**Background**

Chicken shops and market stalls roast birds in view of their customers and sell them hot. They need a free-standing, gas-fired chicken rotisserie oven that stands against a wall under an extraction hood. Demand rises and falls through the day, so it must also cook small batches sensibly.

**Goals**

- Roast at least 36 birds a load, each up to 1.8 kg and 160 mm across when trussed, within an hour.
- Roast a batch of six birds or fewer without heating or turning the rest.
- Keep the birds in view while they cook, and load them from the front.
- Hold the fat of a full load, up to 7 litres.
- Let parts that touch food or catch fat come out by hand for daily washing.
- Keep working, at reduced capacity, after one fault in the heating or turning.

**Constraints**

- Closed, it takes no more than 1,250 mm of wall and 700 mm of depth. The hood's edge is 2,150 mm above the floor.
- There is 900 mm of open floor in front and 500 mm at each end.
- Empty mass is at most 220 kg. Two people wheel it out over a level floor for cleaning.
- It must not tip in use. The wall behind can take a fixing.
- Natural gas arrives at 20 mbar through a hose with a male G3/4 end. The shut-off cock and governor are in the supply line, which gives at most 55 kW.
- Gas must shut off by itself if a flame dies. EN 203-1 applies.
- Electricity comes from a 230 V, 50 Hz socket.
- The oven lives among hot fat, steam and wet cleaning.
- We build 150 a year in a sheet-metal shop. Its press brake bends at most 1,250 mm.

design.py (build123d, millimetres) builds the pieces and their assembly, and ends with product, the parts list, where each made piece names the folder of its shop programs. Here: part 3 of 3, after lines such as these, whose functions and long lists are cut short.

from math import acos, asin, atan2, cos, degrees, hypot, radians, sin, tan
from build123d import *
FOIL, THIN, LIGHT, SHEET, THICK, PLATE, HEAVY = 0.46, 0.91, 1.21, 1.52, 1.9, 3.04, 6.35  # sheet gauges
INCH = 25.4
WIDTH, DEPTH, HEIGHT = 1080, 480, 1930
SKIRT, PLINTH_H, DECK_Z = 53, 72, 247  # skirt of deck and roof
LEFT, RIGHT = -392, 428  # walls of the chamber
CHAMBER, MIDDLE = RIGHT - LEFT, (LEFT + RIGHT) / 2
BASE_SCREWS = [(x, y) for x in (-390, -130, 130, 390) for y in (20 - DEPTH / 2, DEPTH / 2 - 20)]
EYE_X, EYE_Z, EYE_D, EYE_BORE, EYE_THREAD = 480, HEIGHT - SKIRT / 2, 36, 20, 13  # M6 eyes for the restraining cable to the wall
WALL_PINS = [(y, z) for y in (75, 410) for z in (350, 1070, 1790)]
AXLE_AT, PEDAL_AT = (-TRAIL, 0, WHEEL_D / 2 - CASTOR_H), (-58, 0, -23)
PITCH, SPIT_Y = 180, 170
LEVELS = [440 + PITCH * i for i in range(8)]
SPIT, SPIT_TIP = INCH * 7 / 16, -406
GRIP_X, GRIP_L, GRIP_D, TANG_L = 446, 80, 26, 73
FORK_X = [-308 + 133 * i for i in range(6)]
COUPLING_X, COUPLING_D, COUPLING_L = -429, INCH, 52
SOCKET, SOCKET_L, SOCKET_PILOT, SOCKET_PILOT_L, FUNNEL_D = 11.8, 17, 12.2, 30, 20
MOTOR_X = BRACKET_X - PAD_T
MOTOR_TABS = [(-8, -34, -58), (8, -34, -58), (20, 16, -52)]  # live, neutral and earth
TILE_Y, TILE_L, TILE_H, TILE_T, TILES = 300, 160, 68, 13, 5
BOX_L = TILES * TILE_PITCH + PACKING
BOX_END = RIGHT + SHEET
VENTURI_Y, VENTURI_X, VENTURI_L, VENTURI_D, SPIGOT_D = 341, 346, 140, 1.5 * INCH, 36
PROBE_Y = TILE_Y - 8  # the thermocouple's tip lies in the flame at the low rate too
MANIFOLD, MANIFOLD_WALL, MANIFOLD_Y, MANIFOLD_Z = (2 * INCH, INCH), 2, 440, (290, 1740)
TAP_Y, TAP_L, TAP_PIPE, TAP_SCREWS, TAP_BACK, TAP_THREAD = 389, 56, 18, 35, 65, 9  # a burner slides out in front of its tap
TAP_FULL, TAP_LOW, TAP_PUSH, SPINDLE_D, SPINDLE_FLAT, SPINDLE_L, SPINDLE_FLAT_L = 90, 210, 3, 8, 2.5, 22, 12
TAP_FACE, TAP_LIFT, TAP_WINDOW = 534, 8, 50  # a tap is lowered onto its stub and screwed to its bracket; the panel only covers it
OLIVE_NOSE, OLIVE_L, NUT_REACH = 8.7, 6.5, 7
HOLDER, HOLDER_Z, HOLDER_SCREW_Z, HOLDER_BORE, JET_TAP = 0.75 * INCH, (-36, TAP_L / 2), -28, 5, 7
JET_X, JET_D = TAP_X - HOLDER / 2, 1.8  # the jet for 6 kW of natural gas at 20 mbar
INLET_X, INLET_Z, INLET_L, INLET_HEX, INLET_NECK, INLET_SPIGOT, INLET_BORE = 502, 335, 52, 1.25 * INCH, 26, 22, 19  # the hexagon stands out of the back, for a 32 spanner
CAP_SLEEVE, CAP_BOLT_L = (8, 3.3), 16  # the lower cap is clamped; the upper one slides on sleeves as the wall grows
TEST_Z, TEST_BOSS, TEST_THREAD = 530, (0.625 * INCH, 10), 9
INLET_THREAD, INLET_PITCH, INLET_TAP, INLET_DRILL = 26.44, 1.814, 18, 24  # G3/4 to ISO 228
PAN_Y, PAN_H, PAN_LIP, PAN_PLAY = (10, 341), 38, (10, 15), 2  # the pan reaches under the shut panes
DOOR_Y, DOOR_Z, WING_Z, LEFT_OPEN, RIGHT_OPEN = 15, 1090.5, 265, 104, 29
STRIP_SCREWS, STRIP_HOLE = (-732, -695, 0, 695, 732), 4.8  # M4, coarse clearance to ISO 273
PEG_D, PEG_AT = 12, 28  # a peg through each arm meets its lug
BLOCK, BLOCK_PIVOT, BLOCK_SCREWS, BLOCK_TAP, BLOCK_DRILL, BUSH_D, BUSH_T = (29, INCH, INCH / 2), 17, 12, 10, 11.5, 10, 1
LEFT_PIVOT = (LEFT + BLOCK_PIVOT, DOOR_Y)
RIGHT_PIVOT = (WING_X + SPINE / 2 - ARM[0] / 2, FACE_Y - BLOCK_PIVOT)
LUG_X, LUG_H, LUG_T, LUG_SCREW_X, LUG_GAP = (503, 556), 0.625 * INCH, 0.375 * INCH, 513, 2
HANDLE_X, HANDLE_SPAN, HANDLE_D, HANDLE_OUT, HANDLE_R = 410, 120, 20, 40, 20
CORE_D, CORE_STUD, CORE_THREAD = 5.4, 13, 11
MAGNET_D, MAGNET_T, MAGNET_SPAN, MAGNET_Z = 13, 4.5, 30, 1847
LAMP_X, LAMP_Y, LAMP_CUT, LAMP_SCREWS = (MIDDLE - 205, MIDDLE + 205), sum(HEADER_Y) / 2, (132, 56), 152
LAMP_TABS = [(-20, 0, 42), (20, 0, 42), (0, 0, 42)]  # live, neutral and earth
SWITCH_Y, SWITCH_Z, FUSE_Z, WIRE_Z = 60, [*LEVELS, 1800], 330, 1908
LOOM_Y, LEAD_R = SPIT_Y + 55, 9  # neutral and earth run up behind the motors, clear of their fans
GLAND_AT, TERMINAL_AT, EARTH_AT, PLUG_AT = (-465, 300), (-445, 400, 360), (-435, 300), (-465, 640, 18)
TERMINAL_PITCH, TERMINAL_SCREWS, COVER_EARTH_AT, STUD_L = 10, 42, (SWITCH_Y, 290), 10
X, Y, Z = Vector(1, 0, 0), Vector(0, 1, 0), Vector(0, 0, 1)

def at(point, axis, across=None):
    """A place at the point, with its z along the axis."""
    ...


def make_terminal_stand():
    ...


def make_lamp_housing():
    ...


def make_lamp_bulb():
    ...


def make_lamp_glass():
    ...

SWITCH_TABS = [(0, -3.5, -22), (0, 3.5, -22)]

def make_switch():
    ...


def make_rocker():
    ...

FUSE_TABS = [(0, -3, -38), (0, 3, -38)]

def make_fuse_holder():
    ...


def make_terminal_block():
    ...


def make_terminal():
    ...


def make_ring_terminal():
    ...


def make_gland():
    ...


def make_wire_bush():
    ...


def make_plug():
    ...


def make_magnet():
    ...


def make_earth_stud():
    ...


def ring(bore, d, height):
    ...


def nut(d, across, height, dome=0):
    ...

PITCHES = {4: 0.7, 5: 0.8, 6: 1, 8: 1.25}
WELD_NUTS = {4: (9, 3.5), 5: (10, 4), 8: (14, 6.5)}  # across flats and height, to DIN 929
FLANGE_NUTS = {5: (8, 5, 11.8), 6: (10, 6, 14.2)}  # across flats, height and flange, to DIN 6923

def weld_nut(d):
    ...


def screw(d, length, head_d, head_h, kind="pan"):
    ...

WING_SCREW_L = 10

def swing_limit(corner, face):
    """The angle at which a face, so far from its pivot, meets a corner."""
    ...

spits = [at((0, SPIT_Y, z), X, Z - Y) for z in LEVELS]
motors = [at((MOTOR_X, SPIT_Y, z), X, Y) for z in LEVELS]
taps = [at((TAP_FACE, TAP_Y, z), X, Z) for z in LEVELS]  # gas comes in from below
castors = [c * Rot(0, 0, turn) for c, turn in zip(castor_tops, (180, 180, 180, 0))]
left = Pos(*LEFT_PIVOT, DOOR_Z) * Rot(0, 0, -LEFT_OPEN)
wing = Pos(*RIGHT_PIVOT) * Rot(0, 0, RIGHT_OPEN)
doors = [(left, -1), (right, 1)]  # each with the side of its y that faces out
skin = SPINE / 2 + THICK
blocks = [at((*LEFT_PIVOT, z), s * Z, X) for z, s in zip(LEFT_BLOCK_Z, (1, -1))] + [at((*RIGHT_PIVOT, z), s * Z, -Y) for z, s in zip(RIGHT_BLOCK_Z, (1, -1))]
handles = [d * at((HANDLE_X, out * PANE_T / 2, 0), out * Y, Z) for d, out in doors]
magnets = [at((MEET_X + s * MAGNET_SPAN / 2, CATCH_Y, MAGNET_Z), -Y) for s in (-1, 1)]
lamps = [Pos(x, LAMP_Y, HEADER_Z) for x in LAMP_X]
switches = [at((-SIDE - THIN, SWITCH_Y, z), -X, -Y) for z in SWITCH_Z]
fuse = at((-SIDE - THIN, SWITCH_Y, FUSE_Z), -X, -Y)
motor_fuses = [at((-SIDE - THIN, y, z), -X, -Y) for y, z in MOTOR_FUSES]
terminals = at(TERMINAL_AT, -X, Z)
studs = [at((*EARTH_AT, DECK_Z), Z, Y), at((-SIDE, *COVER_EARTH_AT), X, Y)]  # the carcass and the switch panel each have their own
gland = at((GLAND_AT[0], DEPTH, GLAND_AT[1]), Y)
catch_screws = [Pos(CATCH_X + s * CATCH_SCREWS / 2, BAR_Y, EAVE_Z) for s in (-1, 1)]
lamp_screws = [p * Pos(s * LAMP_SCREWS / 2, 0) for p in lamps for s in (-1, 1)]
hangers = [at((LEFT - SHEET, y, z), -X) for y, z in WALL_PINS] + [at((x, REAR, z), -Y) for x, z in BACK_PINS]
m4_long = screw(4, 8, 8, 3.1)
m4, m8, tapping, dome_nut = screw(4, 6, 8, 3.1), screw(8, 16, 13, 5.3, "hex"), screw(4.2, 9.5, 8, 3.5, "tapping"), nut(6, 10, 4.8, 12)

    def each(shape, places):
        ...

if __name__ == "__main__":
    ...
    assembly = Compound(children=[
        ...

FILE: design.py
        *each(screw(5, 35, 8.5, 5, "cap"), [c * at((0, 0, -INCH), -Z) for c in catch_screws]),  # Catch screw
        *each(weld_nut(5), [c * Pos(0, 0, LIGHT) for c in catch_screws]),  # Catch nut
        *each(make_magnet(), magnets),  # Magnet
        *each(screw(3, 8, 6.7, 1.85, "countersunk"), [m * Pos(0, 0, MAGNET_T - 0.15) for m in magnets]),  # Magnet screw
        *each(make_lamp_housing(), lamps),  # Lamp housing
        *each(make_lamp_bulb(), lamps),  # Lamp bulb
        *each(make_lamp_glass(), lamps),  # Lamp glass
        *each(m4_long, [p * at((0, 0, -1), -Z) for p in lamp_screws]),  # Lamp screw
        *each(weld_nut(4), [p * Pos(0, 0, LIGHT) for p in lamp_screws]),  # Lamp nut
        at((LEFT, LAMP_Y, WIRE_Z), X) * make_wire_bush(),  # Wire bush-1
        at((LEFT - SHEET, LAMP_Y, WIRE_Z), -X) * nut(10, 14, 3),  # Wire bush nut-1
        *each(make_switch(), switches),  # Switch
        *each(make_rocker(), switches),  # Rocker
        fuse * make_fuse_holder(),  # Fuse holder-1
        *each(make_fuse_holder(), motor_fuses),  # Motor fuse
        *each(nut(12, 15, 3), [f * at((0, 0, -THIN), -Z) for f in (fuse, *motor_fuses)]),  # Fuse nut
        Pos(*TERMINAL_AT[:2], DECK_Z) * make_terminal_stand(),  # Terminal stand-1
        terminals * make_terminal_block(),  # Terminal block-1
        *each(make_terminal(), [terminals * at((i * TERMINAL_PITCH, 0, 7), Y) for i in (-1, 0, 1)]),  # Terminal
        *each(tapping, [terminals * Pos(s * TERMINAL_SCREWS / 2, 0, 3) for s in (-1, 1)]),  # Terminal screw
        *each(make_earth_stud(), studs),  # Earth stud
        *each(make_ring_terminal(), [s * Pos(0, 0, 1) for s in studs]),  # Earth tag
        *each(ring(5.3, 10, 0.6), [s * Pos(0, 0, 1.8) for s in studs]),  # Earth washer
        *each(nut(5, 8, 4.7), [s * Pos(0, 0, 2.4) for s in studs]),  # Earth nut
        gland * make_gland(),  # Gland-1
        gland * at((0, 0, -THIN), -Z) * nut(16, 22, 5),  # Gland nut-1
        at(PLUG_AT, Y, X) * make_plug(),  # Plug-1
    ])

    def of(name, index=0, count=1):
        """Names of the index-th set of so many copies."""
        return [f"{name}-{index * count + k + 1}" for k in range(count)]

    def every(name, count):
        return of(name, 0, count)

    def one(name, index=0):
        return of(name, index)[0]

    def put(copies, way=Z, travel=40):
        return {"put": [copies] if isinstance(copies, str) else copies, "from": tuple(way), "travel": travel}

    def group(name, first, *steps):
        return {"group": name, "steps": [{"put": [first] if isinstance(first, str) else first}, *steps]}

    def spot(place, point=(0, 0, 0)):
        return (place * Pos(point)).position

    def way(place, axis=Z):
        return spot(place, axis) - spot(place)

    def thread(male, d, pitch, start, end):
        return {"male": male, "d": d, "pitch": pitch, "from": start, "to": end}

    def made(name, material="stainless steel 304", finish="stainless steel", **more):
        return {name: {"folder": name.lower().replace(" ", "_"), "material": material, "finish": finish, **more}}

    def bought(name, what, material="stainless steel A2", finish="stainless steel", **more):
        return {name: {"bought": what, "material": material, "finish": finish, **more}}

    N, RED, YELLOW, BLACK, STEEL = len(LEVELS), "#6e0620 paint", "yellow paint", "black plastic", "mild steel S235"
    CASTOR = "braked catering castor, 100 mm nylon wheel with orange PU tread, plate 100 x 85, 150 kg"
    TAP = "gas tap M12x1, flame failure, spindle 8, 8 kW"
    MOTOR = "rotisserie gear motor 230 V, 15 W, 3 rpm, 6 N m, 100 N on the shaft, class H, with fan and thermal cut-out"
    LAMP = "halogen oven lamp 230 V, 80 W, R7s 78, with holder, reflector and glass cover, 350 C"
    SWITCH = "splash-proof snap-in rocker switch for a 20 mm hole, sealed under its bezel, IPX4, 6 A 250 V, T125"
    TERMINALS = "ceramic terminal block, 3 poles, 2.5 mm2, 450 V, 24 A"
    PROBE = "gas thermocouple 320 long, probe M6, nut M8x1"
    GLAND = "brass cable gland M16 x 1.5 with locknut, cable 4.5 to 10 mm"
    WIRE_BUSH = "brass lead-through bush M10x1 with locknut, for glass-braided lamp wire"
    pieces = {}
    for name in ("Deck", "Roof", "Motor wall", "Gas wall", "Motor face", "Gas face", "Seam strip", "Post", "Hinge post", "Side cover", "Back", "Tap panel", "Pan stop", "Ledge", "Header",
                 "Spit support", "Reflector", "Top reflector", "Bottom reflector", "Drip guide", "Drip pan", "Burner box", "Baffle", "Burner cap", "Burner plate", "Venturi", "Air ring", "Jet bridge", "Retainer",
                 "Motor bracket", "Coupling", "Fork hub", "Double prong", "Single prong", "Hinge block", "Block plate", "Stop lug", "Left spine", "Left stile", "Left strip", "Wing spine", "Wing stile",
                 "Wing strip", "Wing panel", "Arm", "Catch bar", "Catch plate", "Eave plate", "Switch panel", "Liner", "Pan rail", "Terminal stand"):
        pieces |= made(name)
    for name in ("Base screw", "Seam screw", "Cover screw", "Reflector screw", "Burner screw", "Terminal screw", "Retainer screw"):
        pieces |= bought(name, "TAPPING 2.9x6.5" if name == "Retainer screw" else "TAPPING 4.2x9.5", "stainless steel 410, hardened")
    for names, what in (("Tap screw, Panel screw", "ISO7045 M4x6"), ("Lamp screw", "ISO7045 M4x8"), ("Ring screw", "ISO4026 M4x5"), ("Header bolt", "ISO4017 M5x12"),
                        ("Holder screw", "ISO4762 M5x25"), ("Pane bolt, Lug screw", "ISO7380 M6x25"), ("Pane washer", "ISO7089 M6"), ("Pane nut", "DIN1587 M6"), ("Catch screw", "ISO4762 M5x35"),
                        ("Earth nut", "ISO4032 M5"), ("Left pin", "ISO2338 8x40"), ("Wing pin", "ISO2338 8x80"), ("Stop peg", "ISO2338 12x80")):
        for name in names.split(", "):
            pieces |= bought(name, what)
    for name, what in (("Coupling screw", "ISO4026 M5x8"), ("Block screw", "ISO4762 M5x12"), ("Strip screw", "ISO7045 M4x14"), ("Magnet screw", "ISO10642 M3x8"), ("Handle nut", "DIN1587 M6"),
                       ("Motor screw", "ISO7045 M4x35"), ("Bearing screw", "ISO7045 M4x8"), ("Castor bolt", "ISO4017 M8x16")):
        pieces |= bought(name, f"{what} with high-temperature locking patch")
    for name, d in (("Header nut", 5), ("Manifold nut", 5), ("Lug nut", 6), ("Eye nut", 6)):
        pieces |= bought(name, f"serrated flange nut M{d}, stainless A2", threads=[thread(False, d, PITCHES[d], (0, 0, 0), (0, 0, FLANGE_NUTS[d][1]))])
    for name, d in (("Motor nut", 4), ("Lamp nut", 4), ("Holder nut", 5), ("Catch nut", 5), ("Castor nut", 8)):
        material, finish = (STEEL, RED) if name == "Castor nut" else ("stainless steel 304", "stainless steel")
        pieces |= bought(name, f"hexagon weld nut M{d}, DIN 929", material, finish, threads=[thread(False, d, PITCHES[d], (0, 0, 0), (0, 0, WELD_NUTS[d][1]))])
    for entry in (
        made("Plinth", STEEL, RED), made("Castor plate", STEEL, RED), made("Drive bearing", "phosphor bronze", "bronze"), made("Motor pad", "silicone", "dark grey rubber"),
        *[made(name, STEEL, YELLOW) for name in ("Manifold", "Manifold cap", "Stub", "Test boss", "Tap bracket")], made("Feed tube", "aluminium 5052-H32", "aluminium"),
        made("Inlet socket", STEEL, YELLOW, threads=[thread(False, INLET_THREAD, INLET_PITCH, (0, 0, INLET_L), (0, 0, INLET_L - INLET_TAP))]),
        made("Jet holder", "brass C360", "brass", threads=[thread(True, 12, 1, (0, 0, HOLDER_Z[1]), (0, 0, HOLDER_Z[1] - TAP_THREAD))]), made("Knob", "PA6-GF30", BLACK),
        made("Grip", "bakelite", BLACK), made("Handle", "bakelite", BLACK),  # the mineral-filled phenolic of oven handles, good to 200 C
        made("Gasket", "silicone", "dark grey rubber"), made("Strike", "stainless steel 430"),
        made("Handle core", threads=[thread(True, 6, 1, (s * HANDLE_SPAN / 2, 0, -CORE_STUD), (s * HANDLE_SPAN / 2, 0, CORE_THREAD - CORE_STUD)) for s in (-1, 1)]),
        *[made(name, "stainless steel 17-4PH, H1150") for name in ("Spit", "Collar")], bought("Collar pin", "slotted spring pin ISO 8752 4 x 18, stainless", "stainless spring steel 301", grams=1),
        bought("Castor top", CASTOR, "zinc steel", "zinc steel", grams=295), bought("Castor fork", CASTOR, "zinc steel", "zinc steel", grams=362), bought("Castor pedal", CASTOR, "zinc steel", "blackened steel", grams=62),
        bought("Castor wheel", CASTOR, "PA6", "white plastic", grams=130), bought("Castor tread", CASTOR, "polyurethane", "#e8441c plastic", grams=68),
        bought("Tile", "perforated cordierite burner tile 160 x 68 x 13", "ceramic", "#e6e2d8 ceramic", grams=130),
        bought("Packing", "ceramic fibre felt 3 mm, 1260 C, die-cut strips", "ceramic fibre felt", "white ceramic", grams=15),
        *[bought(name, "foil-faced mineral wool slab 25 mm, 650 C, cut to size", "mineral wool", "aluminium", grams=grams) for name, grams in (("Wall wool", 730), ("Back wool", 1500))],
        bought("Wool pin", "insulation pin 2.7 x 28 on a foot 30 for spot welding, stainless", "stainless steel 304", grams=4),
        bought("Wool washer", "self-locking insulation clip 30 for a 2.7 pin, stainless", "stainless spring steel 301", grams=2.7),
        bought("Tether eye", "eye bolt M6, 75 kg, stainless A2", grams=45, threads=[thread(True, 6, 1, (0, 0, -EYE_THREAD), (0, 0, 0))]),
        bought("Manifold sleeve", "stainless spacer tube 5.3 x 8 x 3.3", grams=0.7),
        bought("Manifold screw", "hex flange bolt M5 x 16, DIN 6921, stainless A2", grams=4.9, threads=[thread(True, 5, 0.8, (0, 0, -1.6), (0, 0, -CAP_BOLT_L))]),
        bought("Thermocouple", PROBE, "brass", "brass", grams=8, threads=[thread(True, 6, 1, (0, 0, 0), (0, 0, -14))]),
        bought("Thermocouple nut", PROBE, "brass", "brass", grams=6, threads=[thread(True, 8, 1, (0, 0, 0), (0, 0, -6))]),
        bought("Probe locknut", "ISO4035 M6", "brass", "brass"),
        bought("Test point", "gas pressure test nipple M8x1, with sealing screw", "brass", "brass", grams=12, threads=[thread(True, 8, 1, (0, 0, 0), (0, 0, -TEST_THREAD))]),
        bought("Test ring", "flat sealing ring DIN 7603 8 x 12 x 1, copper, for M8", "copper, annealed", "copper", grams=0.5),
        bought("Olive", "double-cone brass olive for 8 mm tube", "brass", "brass", grams=1),
        bought("Tube nut", "brass compression nut M12x1 for 8 mm tube", "brass", "brass", grams=9, threads=[thread(False, 12, 1, (0, 0, -NUT_REACH), (0, 0, 2))]),
        bought("Knob clip", "barbed knob spring clip for an 8 mm D spindle", "spring steel", "blackened steel", grams=0.6),
        bought("Tap body", TAP, "aluminium", "aluminium", grams=140, threads=[
            *[thread(True, 12, 1, (s * TAP_L / 2, 0, -TAP_PIPE), (s * (TAP_L / 2 - TAP_THREAD), 0, -TAP_PIPE)) for s in (-1, 1)],
            *[thread(False, 4, 0.7, (s * TAP_SCREWS / 2, 0, 0), (s * TAP_SCREWS / 2, 0, -4)) for s in (-1, 1)], thread(False, 8, 1, (0, 0, -TAP_BACK), (0, 0, 7 - TAP_BACK))]),
        bought("Tap plug", TAP, "brass", "brass", grams=16), bought("Tap spindle", TAP, "steel", "zinc steel", grams=11),
        bought("Jet", f"gas jet M8x1, {JET_D:.2f} mm", "brass", "brass", grams=5, threads=[thread(True, 8, 1, (0, 0, -6), (0, 0, 0))]),
        bought("Motor", MOTOR, "zinc steel", "zinc steel", grams=850), bought("Motor shaft", MOTOR, "steel", "steel", grams=18),
        *[bought(name, "wing screw M4 x 10, DIN 316, stainless", grams=3.5, threads=[thread(True, 4, 0.7, (0, 0, -WING_SCREW_L), (0, 0, 0))]) for name in ("Wing screw", "Support screw")],
        bought("Bush", "flanged composite bush 8 x 10 x 7.5, flange 15", "mild steel strip with sintered bronze and PTFE lining", "tin-plated steel", grams=2.3),
        bought("Door clip", "push-on retaining clip for an 8 mm pin, 15.5 across, stainless", "stainless spring steel 301", grams=0.4),
        bought("Pane", "toughened glass 440 x 1535 x 5, drilled, two corners cut, edges ground", "glass", "clear", grams=8440),
        bought("Sleeve", "silicone tube 10 x 14, 5 long", "silicone", "dark grey rubber", grams=0.4), bought("Handle sleeve", "silicone tube 6 x 10, 5 long", "silicone", "dark grey rubber", grams=0.3),
        bought("Spacer", "stainless spacer tube 6.4 x 10 x 12.7", grams=4.6), bought("Pane lock washer", "serrated safety washer M6, 6.4 x 10 x 0.7, stainless", grams=0.3),
        bought("Catch spacer", "stainless spacer tube 5.5 x 10 x 22.4", grams=10), bought("Handle washer", "aramid fibre washer 6.4 x 16 x 1.6", "aramid fibre", "light grey plastic", grams=0.5),
        bought("Earth stud", "weld stud M5 x 10, ISO 13918 PT, stainless", grams=1.4, threads=[thread(True, 5, 0.8, (0, 0, 2), (0, 0, STUD_L))]),
        bought("Magnet", "countersunk SmCo pot magnet 13 x 4.5, 25 N, 350 C", "steel", "nickel", grams=4),
        bought("Lamp housing", LAMP, grams=160), bought("Lamp bulb", LAMP, "glass", "clear glass", grams=8), bought("Lamp glass", LAMP, "glass", "clear glass", grams=60),
        bought("Wire bush", WIRE_BUSH, "brass", "brass", grams=4.5, threads=[thread(True, 10, 1, (0, 0, 0), (0, 0, -7))]),
        bought("Wire bush nut", WIRE_BUSH, "brass", "brass", grams=2.3, threads=[thread(False, 10, 1, (0, 0, 0), (0, 0, 3))]),
        bought("Switch", SWITCH, "pa6", BLACK, grams=4), bought("Rocker", SWITCH, "pc", BLACK, grams=2),
        *[bought(name, f"splash-proof panel fuse holder 5 x 20, M12x1 with O-ring, IPX4, with ceramic fuse T {amps} A 250 V", "pa6", BLACK, grams=7, threads=[thread(True, 12, 1, (0, 0, 0), (0, 0, -12))])
          for name, amps in (("Fuse holder", 3.15), ("Motor fuse", 0.5))],
        bought("Fuse nut", "panel nut M12x1 for the fuse holders", "pa6", BLACK, grams=0.5, threads=[thread(False, 12, 1, (0, 0, 0), (0, 0, 3))]),
        bought("Terminal block", TERMINALS, "ceramic", "white ceramic", grams=22), bought("Terminal", TERMINALS, "brass", "brass", grams=2),
        bought("Earth tag", "crimp ring terminal M5, bare, 1.5-2.5 mm2", "copper, tinned", "tin", grams=1), bought("Earth washer", "toothed lock washer M5, DIN 6798 A, stainless", grams=0.3),
        bought("Gland", GLAND, "brass", "nickel", grams=25, threads=[thread(True, 16, 1.5, (0, 0, 0), (0, 0, -8))]),
        bought("Gland nut", GLAND, "brass", "nickel", grams=7, threads=[thread(False, 16, 1.5, (0, 0, 0), (0, 0, 5))]),
        bought("Plug", "earthed mains plug 16 A 250 V on 2 m of H07RN-F rubber cord 3 x 1 mm2", "pvc", BLACK, grams=60),
    ):
        pieces |= entry

    # The carcass and the doors are TIG welded in jigs, long seams in short stitches; brackets, ledges and flanges are spot welded.
    # The seams of the manifold and the burner boxes are gas-tight, and the foot of the motor wall is welded tight against fat and water. All cut edges are deburred.
    welds = [("Deck-1", other) for other in ("Motor wall-1", "Gas wall-1", *every("Post", 3), "Post-6", "Hinge post-1", "Pan stop-1", "Earth stud-1", "Terminal stand-1")]
    wall_pins, wall_washers = (every(name, len(WALL_PINS)) for name in ("Wool pin", "Wool washer"))
    back_pins, back_washers = (every(name, len(hangers))[len(WALL_PINS):] for name in ("Wool pin", "Wool washer"))
    welds += [("Motor wall-1", other) for other in ("Post-4", *every("Block plate", 2), *wall_pins)] + [("Gas wall-1", "Post-5")] + [("Back-1", other) for other in back_pins]
    welds += [("Switch panel-1", other) for other in ("Post-1", "Post-6", "Roof-1", "Earth stud-2")] + [("Header-1", other) for other in every("Lamp nut", 4)]
    welds += [("Roof-1", other) for other in ("Motor wall-1", "Gas wall-1", "Post-2", "Post-3", *every("Eave plate", 3), *every("Catch nut", 2))]
    ledges = every("Ledge", 2 * N)
    welds += [(wall, other) for k, wall in enumerate(("Motor wall-1", "Gas wall-1")) for other in (*ledges[k::2], one("Drip guide", k), one("Pan rail", k))]
    welds += [("Motor face-1", "Motor wall-1"), ("Motor face-1", "Post-1"), ("Gas face-1", "Hinge post-1"), ("Seam strip-1", "Gas wall-1"), ("Catch plate-1", "Catch bar-1")]
    welds += [("Plinth-1", other) for other in every("Castor plate", 2)] + [("Manifold-1", other) for other in (*every("Manifold cap", 2), "Inlet socket-1", "Test boss-1", *every("Stub", N), *every("Tap bracket", N))]
    castor_nuts = [of("Castor nut", k, 4) + of("Castor nut", k + 2, 4) for k in range(2)]
    welds += [(one("Castor plate", k), other) for k in range(2) for other in castor_nuts[k]]
    welds += [("Left spine-1", other) for other in ("Left stile-1", *every("Left pin", 2))] + [("Wing spine-1", other) for other in ("Wing stile-1", "Wing panel-1", *every("Arm", 2))]
    welds += [(one("Arm", k), other) for k in range(2) for other in (one("Wing pin", k), one("Stop peg", k), "Wing panel-1")]
    joins = [[one("Bush", k), one("Hinge block", k), "press"] for k in range(4)] + [[s, "Switch panel-1", "snap"] for s in every("Switch", N + 1)]
    joins += [["Door clip-1", "Left pin-1", "clamp"], ["Door clip-2", "Wing pin-1", "clamp"]] + [[one("Wool washer", k), one("Wool pin", k), "clamp"] for k in range(len(hangers))]

    joins += [[one("Handle", k), one("Handle core", k), "overmould"] for k in range(2)]
    joins += [[one("Strike", k), one("Pane", k), "glue"] for k in range(2)]  # high-temperature silicone
    joins += [[name, other, "rests"] for i, name in enumerate((*every("Reflector", N - 1), "Top reflector-1")) for other in of("Ledge", i, 2)]

    def door(k):
        return [c for name, count in (("Pane", 1), ("Gasket", 2), ("Sleeve", 2), ("Spacer", 2), ("Pane lock washer", 2), ("Pane bolt", 2), ("Pane washer", 2), ("Pane nut", 2),
                                      ("Handle", 1), ("Handle core", 1), ("Handle sleeve", 2), ("Handle washer", 2), ("Handle nut", 2), ("Strike", 1), ("Door clip", 1)) for c in of(name, k, count)]

    strip_screws = every("Strip screw", 2 * len(STRIP_SCREWS) - 1)

    strip_screws = strip_screws[:len(STRIP_SCREWS)], strip_screws[len(STRIP_SCREWS):]
    bodies = {"cabinet": ["Deck-1"], "pan": ["Drip pan-1"],
              "left door": ["Left spine-1", "Left stile-1", "Left strip-1", *every("Left pin", 2), *strip_screws[0], *door(0)],
              "right door": ["Wing spine-1", "Wing stile-1", "Wing strip-1", "Wing panel-1", *every("Arm", 2), *every("Wing pin", 2), *every("Stop peg", 2), *strip_screws[1], *door(1)]}
    left_range = [-LEFT_OPEN, swing_limit((DOOR_Y, BLOCK_PIVOT), skin) - LEFT_OPEN]
    right_range = [-RIGHT_OPEN, 90 + degrees(asin((BLOCK_PIVOT - LUG_T - PEG_D / 2) / PEG_AT)) - RIGHT_OPEN]

    def hinge(name, on, point, axis, **more):
        return {"name": name, "type": "hinge", "on": on, "moves": name, "at": point, "axis": axis, **more}

    # Open, the doors stay where the hand leaves them; shut, the magnets hold them
    joints = [hinge("left door", "cabinet", (*LEFT_PIVOT, DOOR_Z), -Z, range=left_range, holds_by="hand"),
              hinge("right door", "cabinet", (*RIGHT_PIVOT, DOOR_Z), Z, range=right_range, holds_by="hand"),
              {"name": "pan", "type": "slide", "on": "cabinet", "moves": "pan", "at": (MIDDLE, PAN_Y[0], DECK_Z), "axis": -Y, "range": [0, PAN_Y[1]], "comes_out": True}]
    stops = [{"joint": "left door", "at": left_range[0], "between": ["Strike-1", "Magnet-1"]}, {"joint": "left door", "at": left_range[1], "between": ["Left stile-1", "Motor face-1"]},
             {"joint": "right door", "at": right_range[0], "between": ["Strike-2", "Magnet-2"]}, {"joint": "right door", "at": right_range[1], "between": ["Stop peg-1", "Stop lug-1"]},
             {"joint": "pan", "at": 0, "between": ["Drip pan-1", "Pan stop-1"]}]
    for k, c in enumerate(castors):
        swivel = f"swivel {k + 1}"
        bodies |= {swivel: of("Castor fork", k), f"wheel {k + 1}": of("Castor wheel", k) + of("Castor tread", k), f"pedal {k + 1}": of("Castor pedal", k)}
        joints += [hinge(swivel, "cabinet", spot(c), Z), hinge(f"wheel {k + 1}", swivel, spot(c, AXLE_AT), way(c, Y)),
                   hinge(f"pedal {k + 1}", swivel, spot(c, PEDAL_AT), way(c, -Y), range=[0, 15], holds_by=of("Castor pedal", k) + of("Castor fork", k))]
    for k, s in enumerate(switches):
        bodies[f"switch {k + 1}"] = of("Rocker", k)
        joints.append(hinge(f"switch {k + 1}", "cabinet", spot(s), way(s, -X), range=[0, 20], holds_by=of("Rocker", k) + of("Switch", k)))

    tap_steps, burner_steps, gas_steps, spit_steps = [], [], [], []
    for i, z in enumerate(LEVELS):
        n, hubs, doubles, singles = i + 1, of("Fork hub", i, 6), of("Double prong", i, 8), of("Single prong", i, 4)
        prongs = [singles[:2], *[doubles[k:k + 2] for k in range(0, 8, 2)], singles[2:]]
        welds += [(hub, p) for hub, pair in zip(hubs, prongs) for p in pair] + [(one("Motor bracket", i), "Motor wall-1"), (one("Venturi", i), one("Burner plate", i)), (one("Jet bridge", i), one("Burner plate", i))]
        welds += [(one("Burner box", i), one(name, i)) for name in ("Baffle", "Burner cap", "Burner plate")]
        welds += [(one("Jet bridge", i), one("Holder nut", i))] + [(one("Motor bracket", i), other) for other in of("Motor nut", i, 4)]
        joins += [[one("Grip", i), one("Collar", i), "overmould"], [one("Collar pin", i), one("Collar", i), "press"]]
        joins += [[one("Knob clip", i), one(name, i), "clamp"] for name in ("Knob", "Tap spindle")]
        olives, nuts = of("Olive", i, 3), of("Tube nut", i, 3)
        joins += [[olive, one(name, i), "crimp"] for olive, name in zip(olives, ("Stub", "Feed tube", "Feed tube"))]  # its nut drives it into the cone, which closes it on the tube
        bodies |= {f"spit {n}": [one(name, i) for name in ("Motor shaft", "Coupling", "Coupling screw", "Spit", "Collar", "Collar pin", "Grip")] + hubs + doubles + singles + of("Wing screw", i, 6),
                   f"tap {n}": of("Tap plug", i), f"knob {n}": of("Tap spindle", i) + of("Knob", i) + of("Knob clip", i)}
        joints += [hinge(f"spit {n}", "cabinet", (MOTOR_X, SPIT_Y, z), X),
                   hinge(f"tap {n}", "cabinet", (TAP_FACE, TAP_Y, z), X, range=[0, TAP_LOW], after={f"knob {n}": TAP_PUSH}, holds_by=of("Tap plug", i) + of("Tap body", i)),
                   {"name": f"knob {n}", "type": "slide", "on": f"tap {n}", "moves": f"knob {n}", "at": (TAP_FACE, TAP_Y, z), "axis": -X, "range": [0, TAP_PUSH]}]
        tap_steps.append({"put": [one(f"Tap {name}", i) for name in ("body", "plug", "spindle")], "path": [(0, 0, TAP_LIFT), (-26, 0, 0), (0, 0, 52), (150, 0, 0)]})
        burner_steps += [
            group(f"bridge {n}", one("Jet bridge", i), put(one("Holder nut", i), -X, 100)),
            group(f"burner {n}", one("Burner box", i), put(one("Baffle", i), -Y), put(one("Burner cap", i), -X), put(one("Burner plate", i), X), put(one("Venturi", i), X, 100),
                  put(one("Air ring", i), X), put(f"@bridge {n}", X, 100), put(one("Ring screw", i), -Y),
                  put(one("Packing", i), -Y), put(of("Tile", i, TILES), -Y), put(of("Retainer", i, 2), -Y), put(of("Retainer screw", i, 2 * TILES), -Y)),
            put(f"@burner {n}", X, BOX_L + 200)]
        gas_steps += [
            group(f"jet {n}", one("Jet holder", i), put(one("Jet", i), -X)), put(f"@jet {n}", X, 60), put(one("Holder screw", i), X),
            group(f"feed {n}", one("Feed tube", i), put(nuts[1:], -Z), put(olives[1:], -Z)), {"put": [f"@feed {n}"], "path": [(0, 0, 10), (100, 0, 0)]}]
        spit_steps += [group(f"fork {n}.{k + 1}", hub, put(pair, -X if k == 5 else X, 130)) for k, (hub, pair) in enumerate(zip(hubs, prongs))]
        spit_steps += [
            group(f"grip {n}", one("Collar", i), put(one("Grip", i), X, GRIP_L)),
            group(f"spit {n}", one("Spit", i), put(f"@grip {n}", X), put(one("Collar pin", i), way(spits[i], X)),
                  *[put(f"@fork {n}.{k + 1}", -X, FORK_X[k] - SPIT_TIP + 70) for k in range(5, -1, -1)],
                  put(of("Wing screw", i, 6)[::5], way(spits[i], X)), put(of("Wing screw", i, 6)[1:5], way(spits[i], -X))),
            {"put": [f"@spit {n}"], "turn": {"at": (COUPLING_X + COUPLING_L - SOCKET_L / 2, SPIT_Y, z), "axis": -Y, "angle": 1.1}, "path": [(31, 0, 0), (0, -300, 0)]}]

    def glazing(k, strip):
        place, out = doors[k]
        inward, along = way(place, -out * Y), way(place, X)
        return [put(one("Gasket", 2 * k), along, 80), put(one("Pane", k), along, 80), put(of("Sleeve", k, 2) + of("Handle sleeve", k, 2), inward), put(one("Gasket", 2 * k + 1), inward), put(of("Spacer", k, 2), inward),
                {"put": [strip], "path": [20 * inward, 100 * along]}, put(strip_screws[k], inward),
                put(of("Pane lock washer", k, 2), inward), put(of("Pane bolt", k, 2), inward), put(of("Pane washer", k, 2), -inward), put(of("Pane nut", k, 2), -inward), put(f"@handle {k + 1}", -inward),
                put(of("Handle washer", k, 2), inward), put(of("Handle nut", k, 2), inward), put(one("Strike", k))]

    # Grips and handles are moulded round their inserts
    order = [
        {"put": ["Deck-1"]}, put(["Earth stud-1", "Terminal stand-1"]),
        *[group(f"bracket {i + 1}", one("Motor bracket", i), put(of("Motor nut", i, 4), X)) for i in range(N)],
        group("motor wall", "Motor wall-1", *[put(f"@bracket {i + 1}", -X) for i in range(N)], put([*every("Block plate", 2), "Post-4"], -X), put([*ledges[::2], "Pan rail-1"], X), put("Drip guide-1", X),
              {"put": every("Drive bearing", N), "path": [(0, 0, 70), (-60, 0, 0)]}, put(every("Bearing screw", 2 * N), X), put(wall_pins, -X), put("Wall wool-1", -X), put(wall_washers, -X)), put("@motor wall"),
        group("gas wall", "Gas wall-1", put(["Seam strip-1", "Post-5"], X), put([*ledges[1::2], "Pan rail-2"], -X), put("Drip guide-2", -X)), put("@gas wall"),
        put([*every("Post", 3), "Post-6", "Hinge post-1"]), put("Motor face-1", -Y), put("Gas face-1", X, 100), put(every("Seam screw", 6), -Y),
        group("switch panel", "Switch panel-1", put("Earth stud-2", X)), put("@switch panel", -X),
        put("Pan stop-1", Y, 200), group("header", "Header-1", put(every("Lamp nut", 4))), put("@header", Z, 100),
        *[step for k, inward in enumerate((X, -X)) for step in (put(of("Header bolt", k, 2), inward), put(of("Header nut", k, 2), -inward))], put("Wire bush-1", X, 15), put("Wire bush nut-1", -X),
        group("roof", "Roof-1", put(["Eave plate-1", *every("Catch nut", 2)], Y, 70), put(["Eave plate-2", "Eave plate-3"], -Y, 70), put(every("Tether eye", 2), Y), put(every("Eye nut", 2), -Y, 70)), put("@roof", Z, 100),
        *[group(f"castor plate {k + 1}", one("Castor plate", k), put(castor_nuts[k])) for k in range(2)],
        group("plinth", "Plinth-1", put("@castor plate 1", -Z), put("@castor plate 2", -Z)),
        put("@plinth", -Z), put(every("Base screw", len(BASE_SCREWS)), -Z, 80),
        *[put([one(f"Castor {name}", k) for name in ("top", "fork", "wheel", "tread", "pedal")], -Z) for k in range(4)],
        *[{"put": every("Castor bolt", 16)[k::2], "path": [(0, 0, -25), (0, 30 * s, 0), (0, 0, -100)]} for k, s in enumerate((-1, 1))],
        put("Bottom reflector-1", Z, 150), put(every("Reflector screw", 3), -Y),
        group("catch", "Catch bar-1", put("Catch plate-1", -Y), put(every("Magnet", 2), -Y), put(every("Magnet screw", 2), -Y), put("Catch spacer-1", -X), put("Catch spacer-2", X)),
        put("@catch", -Z), put(every("Catch screw", 2), -Z),
        {"put": every("Thermocouple", N), "path": [(40, 0, 0), (0, 30, 0), (100, 0, 0)]}, put(every("Probe locknut", N), -X),
        group("gas rail", "Manifold-1", put("Manifold cap-1", -Z), put("Manifold cap-2"), put(["Inlet socket-1", "Test boss-1"], Y), put(every("Stub", N), -Y), put(every("Tap bracket", N), X),
              put("Test ring-1", Y), put("Test point-1", Y), put(every("Tube nut", 3 * N)[::3]), put(every("Olive", 3 * N)[::3])),
        {"put": ["@gas rail"], "path": [(0, -55, 0), (130, 0, 0)]}, put(every("Manifold sleeve", 2), X), put(every("Manifold screw", 4), X), put(every("Manifold nut", 4), -X),
        *tap_steps, put(every("Tap screw", 2 * N), X), put(every("Thermocouple nut", N), -X, 10), *burner_steps, put(every("Burner screw", 2 * N), X), *gas_steps,
        {"put": ["Top reflector-1"], "path": [(0, 0, 11), (0, -60, 0), (0, 0, -100), (0, -320, 0)]}, put("Spit support-1", -Y, 250), put(every("Support screw", N), X),
        *[step for i in range(N) for step in (
            group(f"drive {i + 1}", of("Motor", i) + of("Motor shaft", i), put(one("Coupling", i), X), put(one("Coupling screw", i), way(spits[i], X)), put(one("Motor pad", i), X, 70)), put(f"@drive {i + 1}", -X, 200))],
        put(every("Motor screw", 4 * N), -X),
        *[put([one(f"Lamp {name}", k) for name in ("housing", "bulb", "glass")], -Z, 60) for k in range(2)], put(every("Lamp screw", 4), -Z),
        put(["Terminal block-1", *every("Terminal", 3)], -X, 100), put(every("Terminal screw", 2), -X),
        *[put(one(f"Earth {name}", k), way(s)) for k, s in enumerate(studs) for name in ("tag", "washer", "nut")],
        {"put": every("Reflector", N - 1), "path": [(0, 0, 11), (0, -320, 0)]}, put("Drip pan-1", -Y, 360), *spit_steps,
        *[group(f"block {k + 1}", one("Hinge block", k), put(one("Bush", k), way(b))) for k, b in enumerate(blocks)],
        *[group(f"handle {k + 1}", one("Handle core", k), put(one("Handle", k), way(h), 70)) for k, h in enumerate(handles)],
        group("left door", "Left spine-1", put("Left pin-1", -Z), put("Left pin-2"), put("Left stile-1", way(left, -Y)), *glazing(0, "Left strip-1"), put("@block 1", -Z), put("Door clip-1", -Z), put("@block 2")),
        {"put": ["@left door"], "path": [(5, 0, 0), (0, -150, 0)]}, put(of("Block screw", 0, 4), -X),
        put(every("Stop lug", 2), X, 80), put(every("Lug screw", 2), -Y), {"put": every("Lug nut", 2), "path": [(0, 25, 0), (100, 0, 0)]},
        group("right door", "Wing spine-1", put(every("Arm", 2), way(wing, Y)), put(["Wing pin-1", "Stop peg-1"], -Z, 90), put(["Wing pin-2", "Stop peg-2"], Z, 90),
              put("Wing stile-1", way(wing, -Y)), put("Wing panel-1", way(wing, X)),
              *glazing(1, "Wing strip-1"), put("@block 3", -Z), put("Door clip-2", -Z), put("@block 4")),
        {"put": ["@right door"], "path": [(0, -5, 0), (30, 0, 0), (0, -400, 0)]}, {"put": of("Block screw", 1, 4), "path": [(0, 30, 0), (100, 0, 0)]},
        put("Tap panel-1", X), put([*every("Panel screw", 6), *of("Cover screw", 6, 6)], X),  # after the leak test
        *[step for i in range(N) for step in (group(f"knob {i + 1}", one("Knob", i), put(one("Knob clip", i), -X)), put(f"@knob {i + 1}", X))],
        *[put(of("Switch", k) + of("Rocker", k), -X) for k in range(N + 1)], put(["Fuse holder-1", *every("Motor fuse", N)], -X), put(every("Fuse nut", N + 1), X), put("Side cover-1", -X), put(of("Cover screw", 2, 12), -X),
        group("back", "Back-1", put(back_pins, -Y), put("Back wool-1", -Y), put("Liner-1", -Y), put(back_washers, -Y), put("Gland-1", Y), put("Gland nut-1", -Y)), put("@back", Y), put(of("Cover screw", 0, 24), Y), put("Plug-1", Y),
    ]

    def wire(finish, *ends, d=2.2):
        return {"d": d, "finish": finish, "through": [["cabinet", point, heading] for point, heading in ends]}

    def loop(finish, a, b, out, reach=15):
        """A lead from tab to tab, both of which point the same way."""
        return wire(finish, (a, out), (a + reach * out + (b - a).normalized() * reach, (b - a).normalized()), (b + reach * out - (b - a).normalized() * reach, (b - a).normalized()), (b, -out))

    def to_loom(tab, up):
        """From a motor's tab, away from its fan, into the upright run."""
        corner = tab + LEAD_R * (Y - X)
        return [(tab, -X), (corner, Y), (Vector(corner.X, LOOM_Y, tab.Z) + 2 * LEAD_R * up, up)]

    def from_loom(tab):
        return [(point, -heading) for point, heading in to_loom(tab, -Z)[::-1]]

    # Live: terminal, fuse, the nine switches in turn, and from each switch through its own fuse to its motor, or to the lamps. Neutral and earth run from load to load.
    LIVE, NEUTRAL, EARTH = "brown silicone", "blue silicone", "green silicone"
    HOT_WIRES = "brown glass braid", "blue glass braid", "green glass braid"  # nickel cores for 350 C, to the lamps
    feeds, outs = ([spot(s, tab) for s in switches] for tab in SWITCH_TABS)
    fuse_outs, fuse_ins = ([spot(f, tab) for f in motor_fuses] for tab in FUSE_TABS)
    motor_live, motor_neutral, motor_earth = ([spot(m, tab) for m in motors] for tab in MOTOR_TABS)
    lamp_tabs = [[spot(p, tab) for p in lamps] for tab in LAMP_TABS]
    lamp_feeds = [[(outs[-1], X), (outs[-1] + 28 * X + 40 * Z, Z)], to_loom(motor_neutral[-1], Z), to_loom(motor_earth[-1], Z)]
    lanes = [-1.5 * Y - Z, 1.5 * Y - Z, 1.5 * Z]
    poles = [[spot(terminals, (i * TERMINAL_PITCH, y, 7)) for y in (5, -5)] for i in (-1, 0, 1)]
    cord_end, bush = spot(gland, (0, 0, -25)), Vector(LEFT, LAMP_Y, WIRE_Z)
    cables = [wire("black rubber", (Vector(PLUG_AT), -Y), ((PLUG_AT[0], DEPTH + 90, 150), Z), (spot(gland, (0, 0, 25)), -Y), (cord_end, -Y), d=8),
              *[wire(finish, (cord_end, -Y), (pole[0] + 10 * Y, -Y), (pole[0], -Y)) for finish, pole in zip((LIVE, NEUTRAL, EARTH), poles)],
              wire(EARTH, (poles[2][1], -Y), (poles[2][1] - 45 * Y - 60 * Z, -Z), (spot(studs[0], (14, 0, 3)), -Y)),
              wire(EARTH, (poles[2][1], -Y), (spot(studs[1], (70, 0, 35)), -Y), (spot(studs[1], (14, 0, 3)), -Y)),
              wire(EARTH, (poles[2][1], -Y), *from_loom(motor_earth[0])),
              *[wire(EARTH, *to_loom(a, Z), *from_loom(b)) for a, b in zip(motor_earth, motor_earth[1:])],
              wire(LIVE, (poles[0][1], -Y), (poles[0][1] - 40 * Y, -Y), (spot(fuse, FUSE_TABS[0]) + 20 * X + 20 * Y, -Y), (spot(fuse, FUSE_TABS[0]), -X)),
              *[loop(LIVE, a, b, X) for a, b in zip([spot(fuse, FUSE_TABS[1]), *feeds], feeds)],
              *[wire(LIVE, (a, X), (a + 10 * X + 15 * Y, Y), (b + 15 * X + 15 * Z, -Z), (b, -X)) for a, b in zip(outs, fuse_ins)],
              *[wire(LIVE, (a, X), (a + 15 * X + 15 * Y, Y), (b - 10 * X - 15 * Y, Y), (b, X)) for a, b in zip(fuse_outs, motor_live)],
              wire(NEUTRAL, (poles[1][1], -Y), (poles[1][1] - 40 * Y, -Y), (motor_neutral[0] - 12 * X - 25 * Z, Z), (motor_neutral[0], X)),
              *[wire(NEUTRAL, *to_loom(a, Z), *from_loom(b)) for a, b in zip(motor_neutral, motor_neutral[1:])],
              *[wire(finish, *feed, (bush - 40 * X + lane, X), (bush + 20 * X + lane, X), (tabs[0] + 12 * Z - 20 * X + 5 * lane.Y * Y, X), (tabs[0], -Z))
                for finish, feed, lane, tabs in zip(HOT_WIRES, lamp_feeds, lanes, lamp_tabs)],
              *[loop(finish, *tabs, Z, reach) for finish, tabs, reach in zip(HOT_WIRES, lamp_tabs, (9, 14, 19))],
              *[wire("copper", ((BOX_END + 10, PROBE_Y, z), X), ((BOX_END + 20, VENTURI_Y, z - 80), Y), (spot(t, (0, 0, -TAP_BACK - 7)), X), d=2) for z, t in zip(LEVELS, taps)]]

    def all_levels(joint, value):
        return {f"{joint} {i + 1}": value for i in range(N)}

    product = {
        "name": "Eight-spit gas rotisserie", "yearly": 150, "pieces": pieces, "bodies": bodies, "joins": joins + [[a, b, "weld"] for a, b in welds],
        "joints": joints, "stops": stops, "cables": cables, "order": order,
        "carries": [{"on": of("Spit", i), "newtons": 100} for i in range(N)],
        # The watts are electric: the burners take about 46 kW of gas
        "spec": {"size": [None, None, HEIGHT], "grams": 194000, "volts": 230, "watts": 280, "mates": [["Inlet socket-1", "G3/4"]],
                 "hot": dict.fromkeys(every("Tile", N * TILES), 900) | {c: 250 for name in ("box", "cap", "plate") for c in every(f"Burner {name}", N)},
                 "flows": [{"of": "gas", "bar": 0.02, "in": (INLET_X, MANIFOLD_Y + INCH / 2 + INLET_L - 3, INLET_Z), "out": (JET_X - 5, VENTURI_Y, LEVELS[0]), "open": {"tap 1": TAP_FULL}, "shut": {"tap 1": 0}, "bore": 1.5}],
                 "loads": [{"joint": "spit 1", "newton_metres": 6}, {"joint": "left door", "newtons": 200}, {"joint": "right door", "newtons": 200}]},
        "show": [{"move": all_levels("knob", TAP_PUSH), "seconds": 0.3}, {"move": all_levels("tap", TAP_FULL), "seconds": 0.7}, {"move": all_levels("knob", 0), "seconds": 0.3},
                 {"move": {"left door": left_range[0], "right door": right_range[0]}, "seconds": 1.5}, {"move": all_levels("switch", 20) | {f"switch {N + 1}": 20}, "seconds": 0.3},
                 {"light": True, "seconds": 0.4}, {"move": all_levels("spit", 720), "seconds": 3.5, "steady": True}],
    }
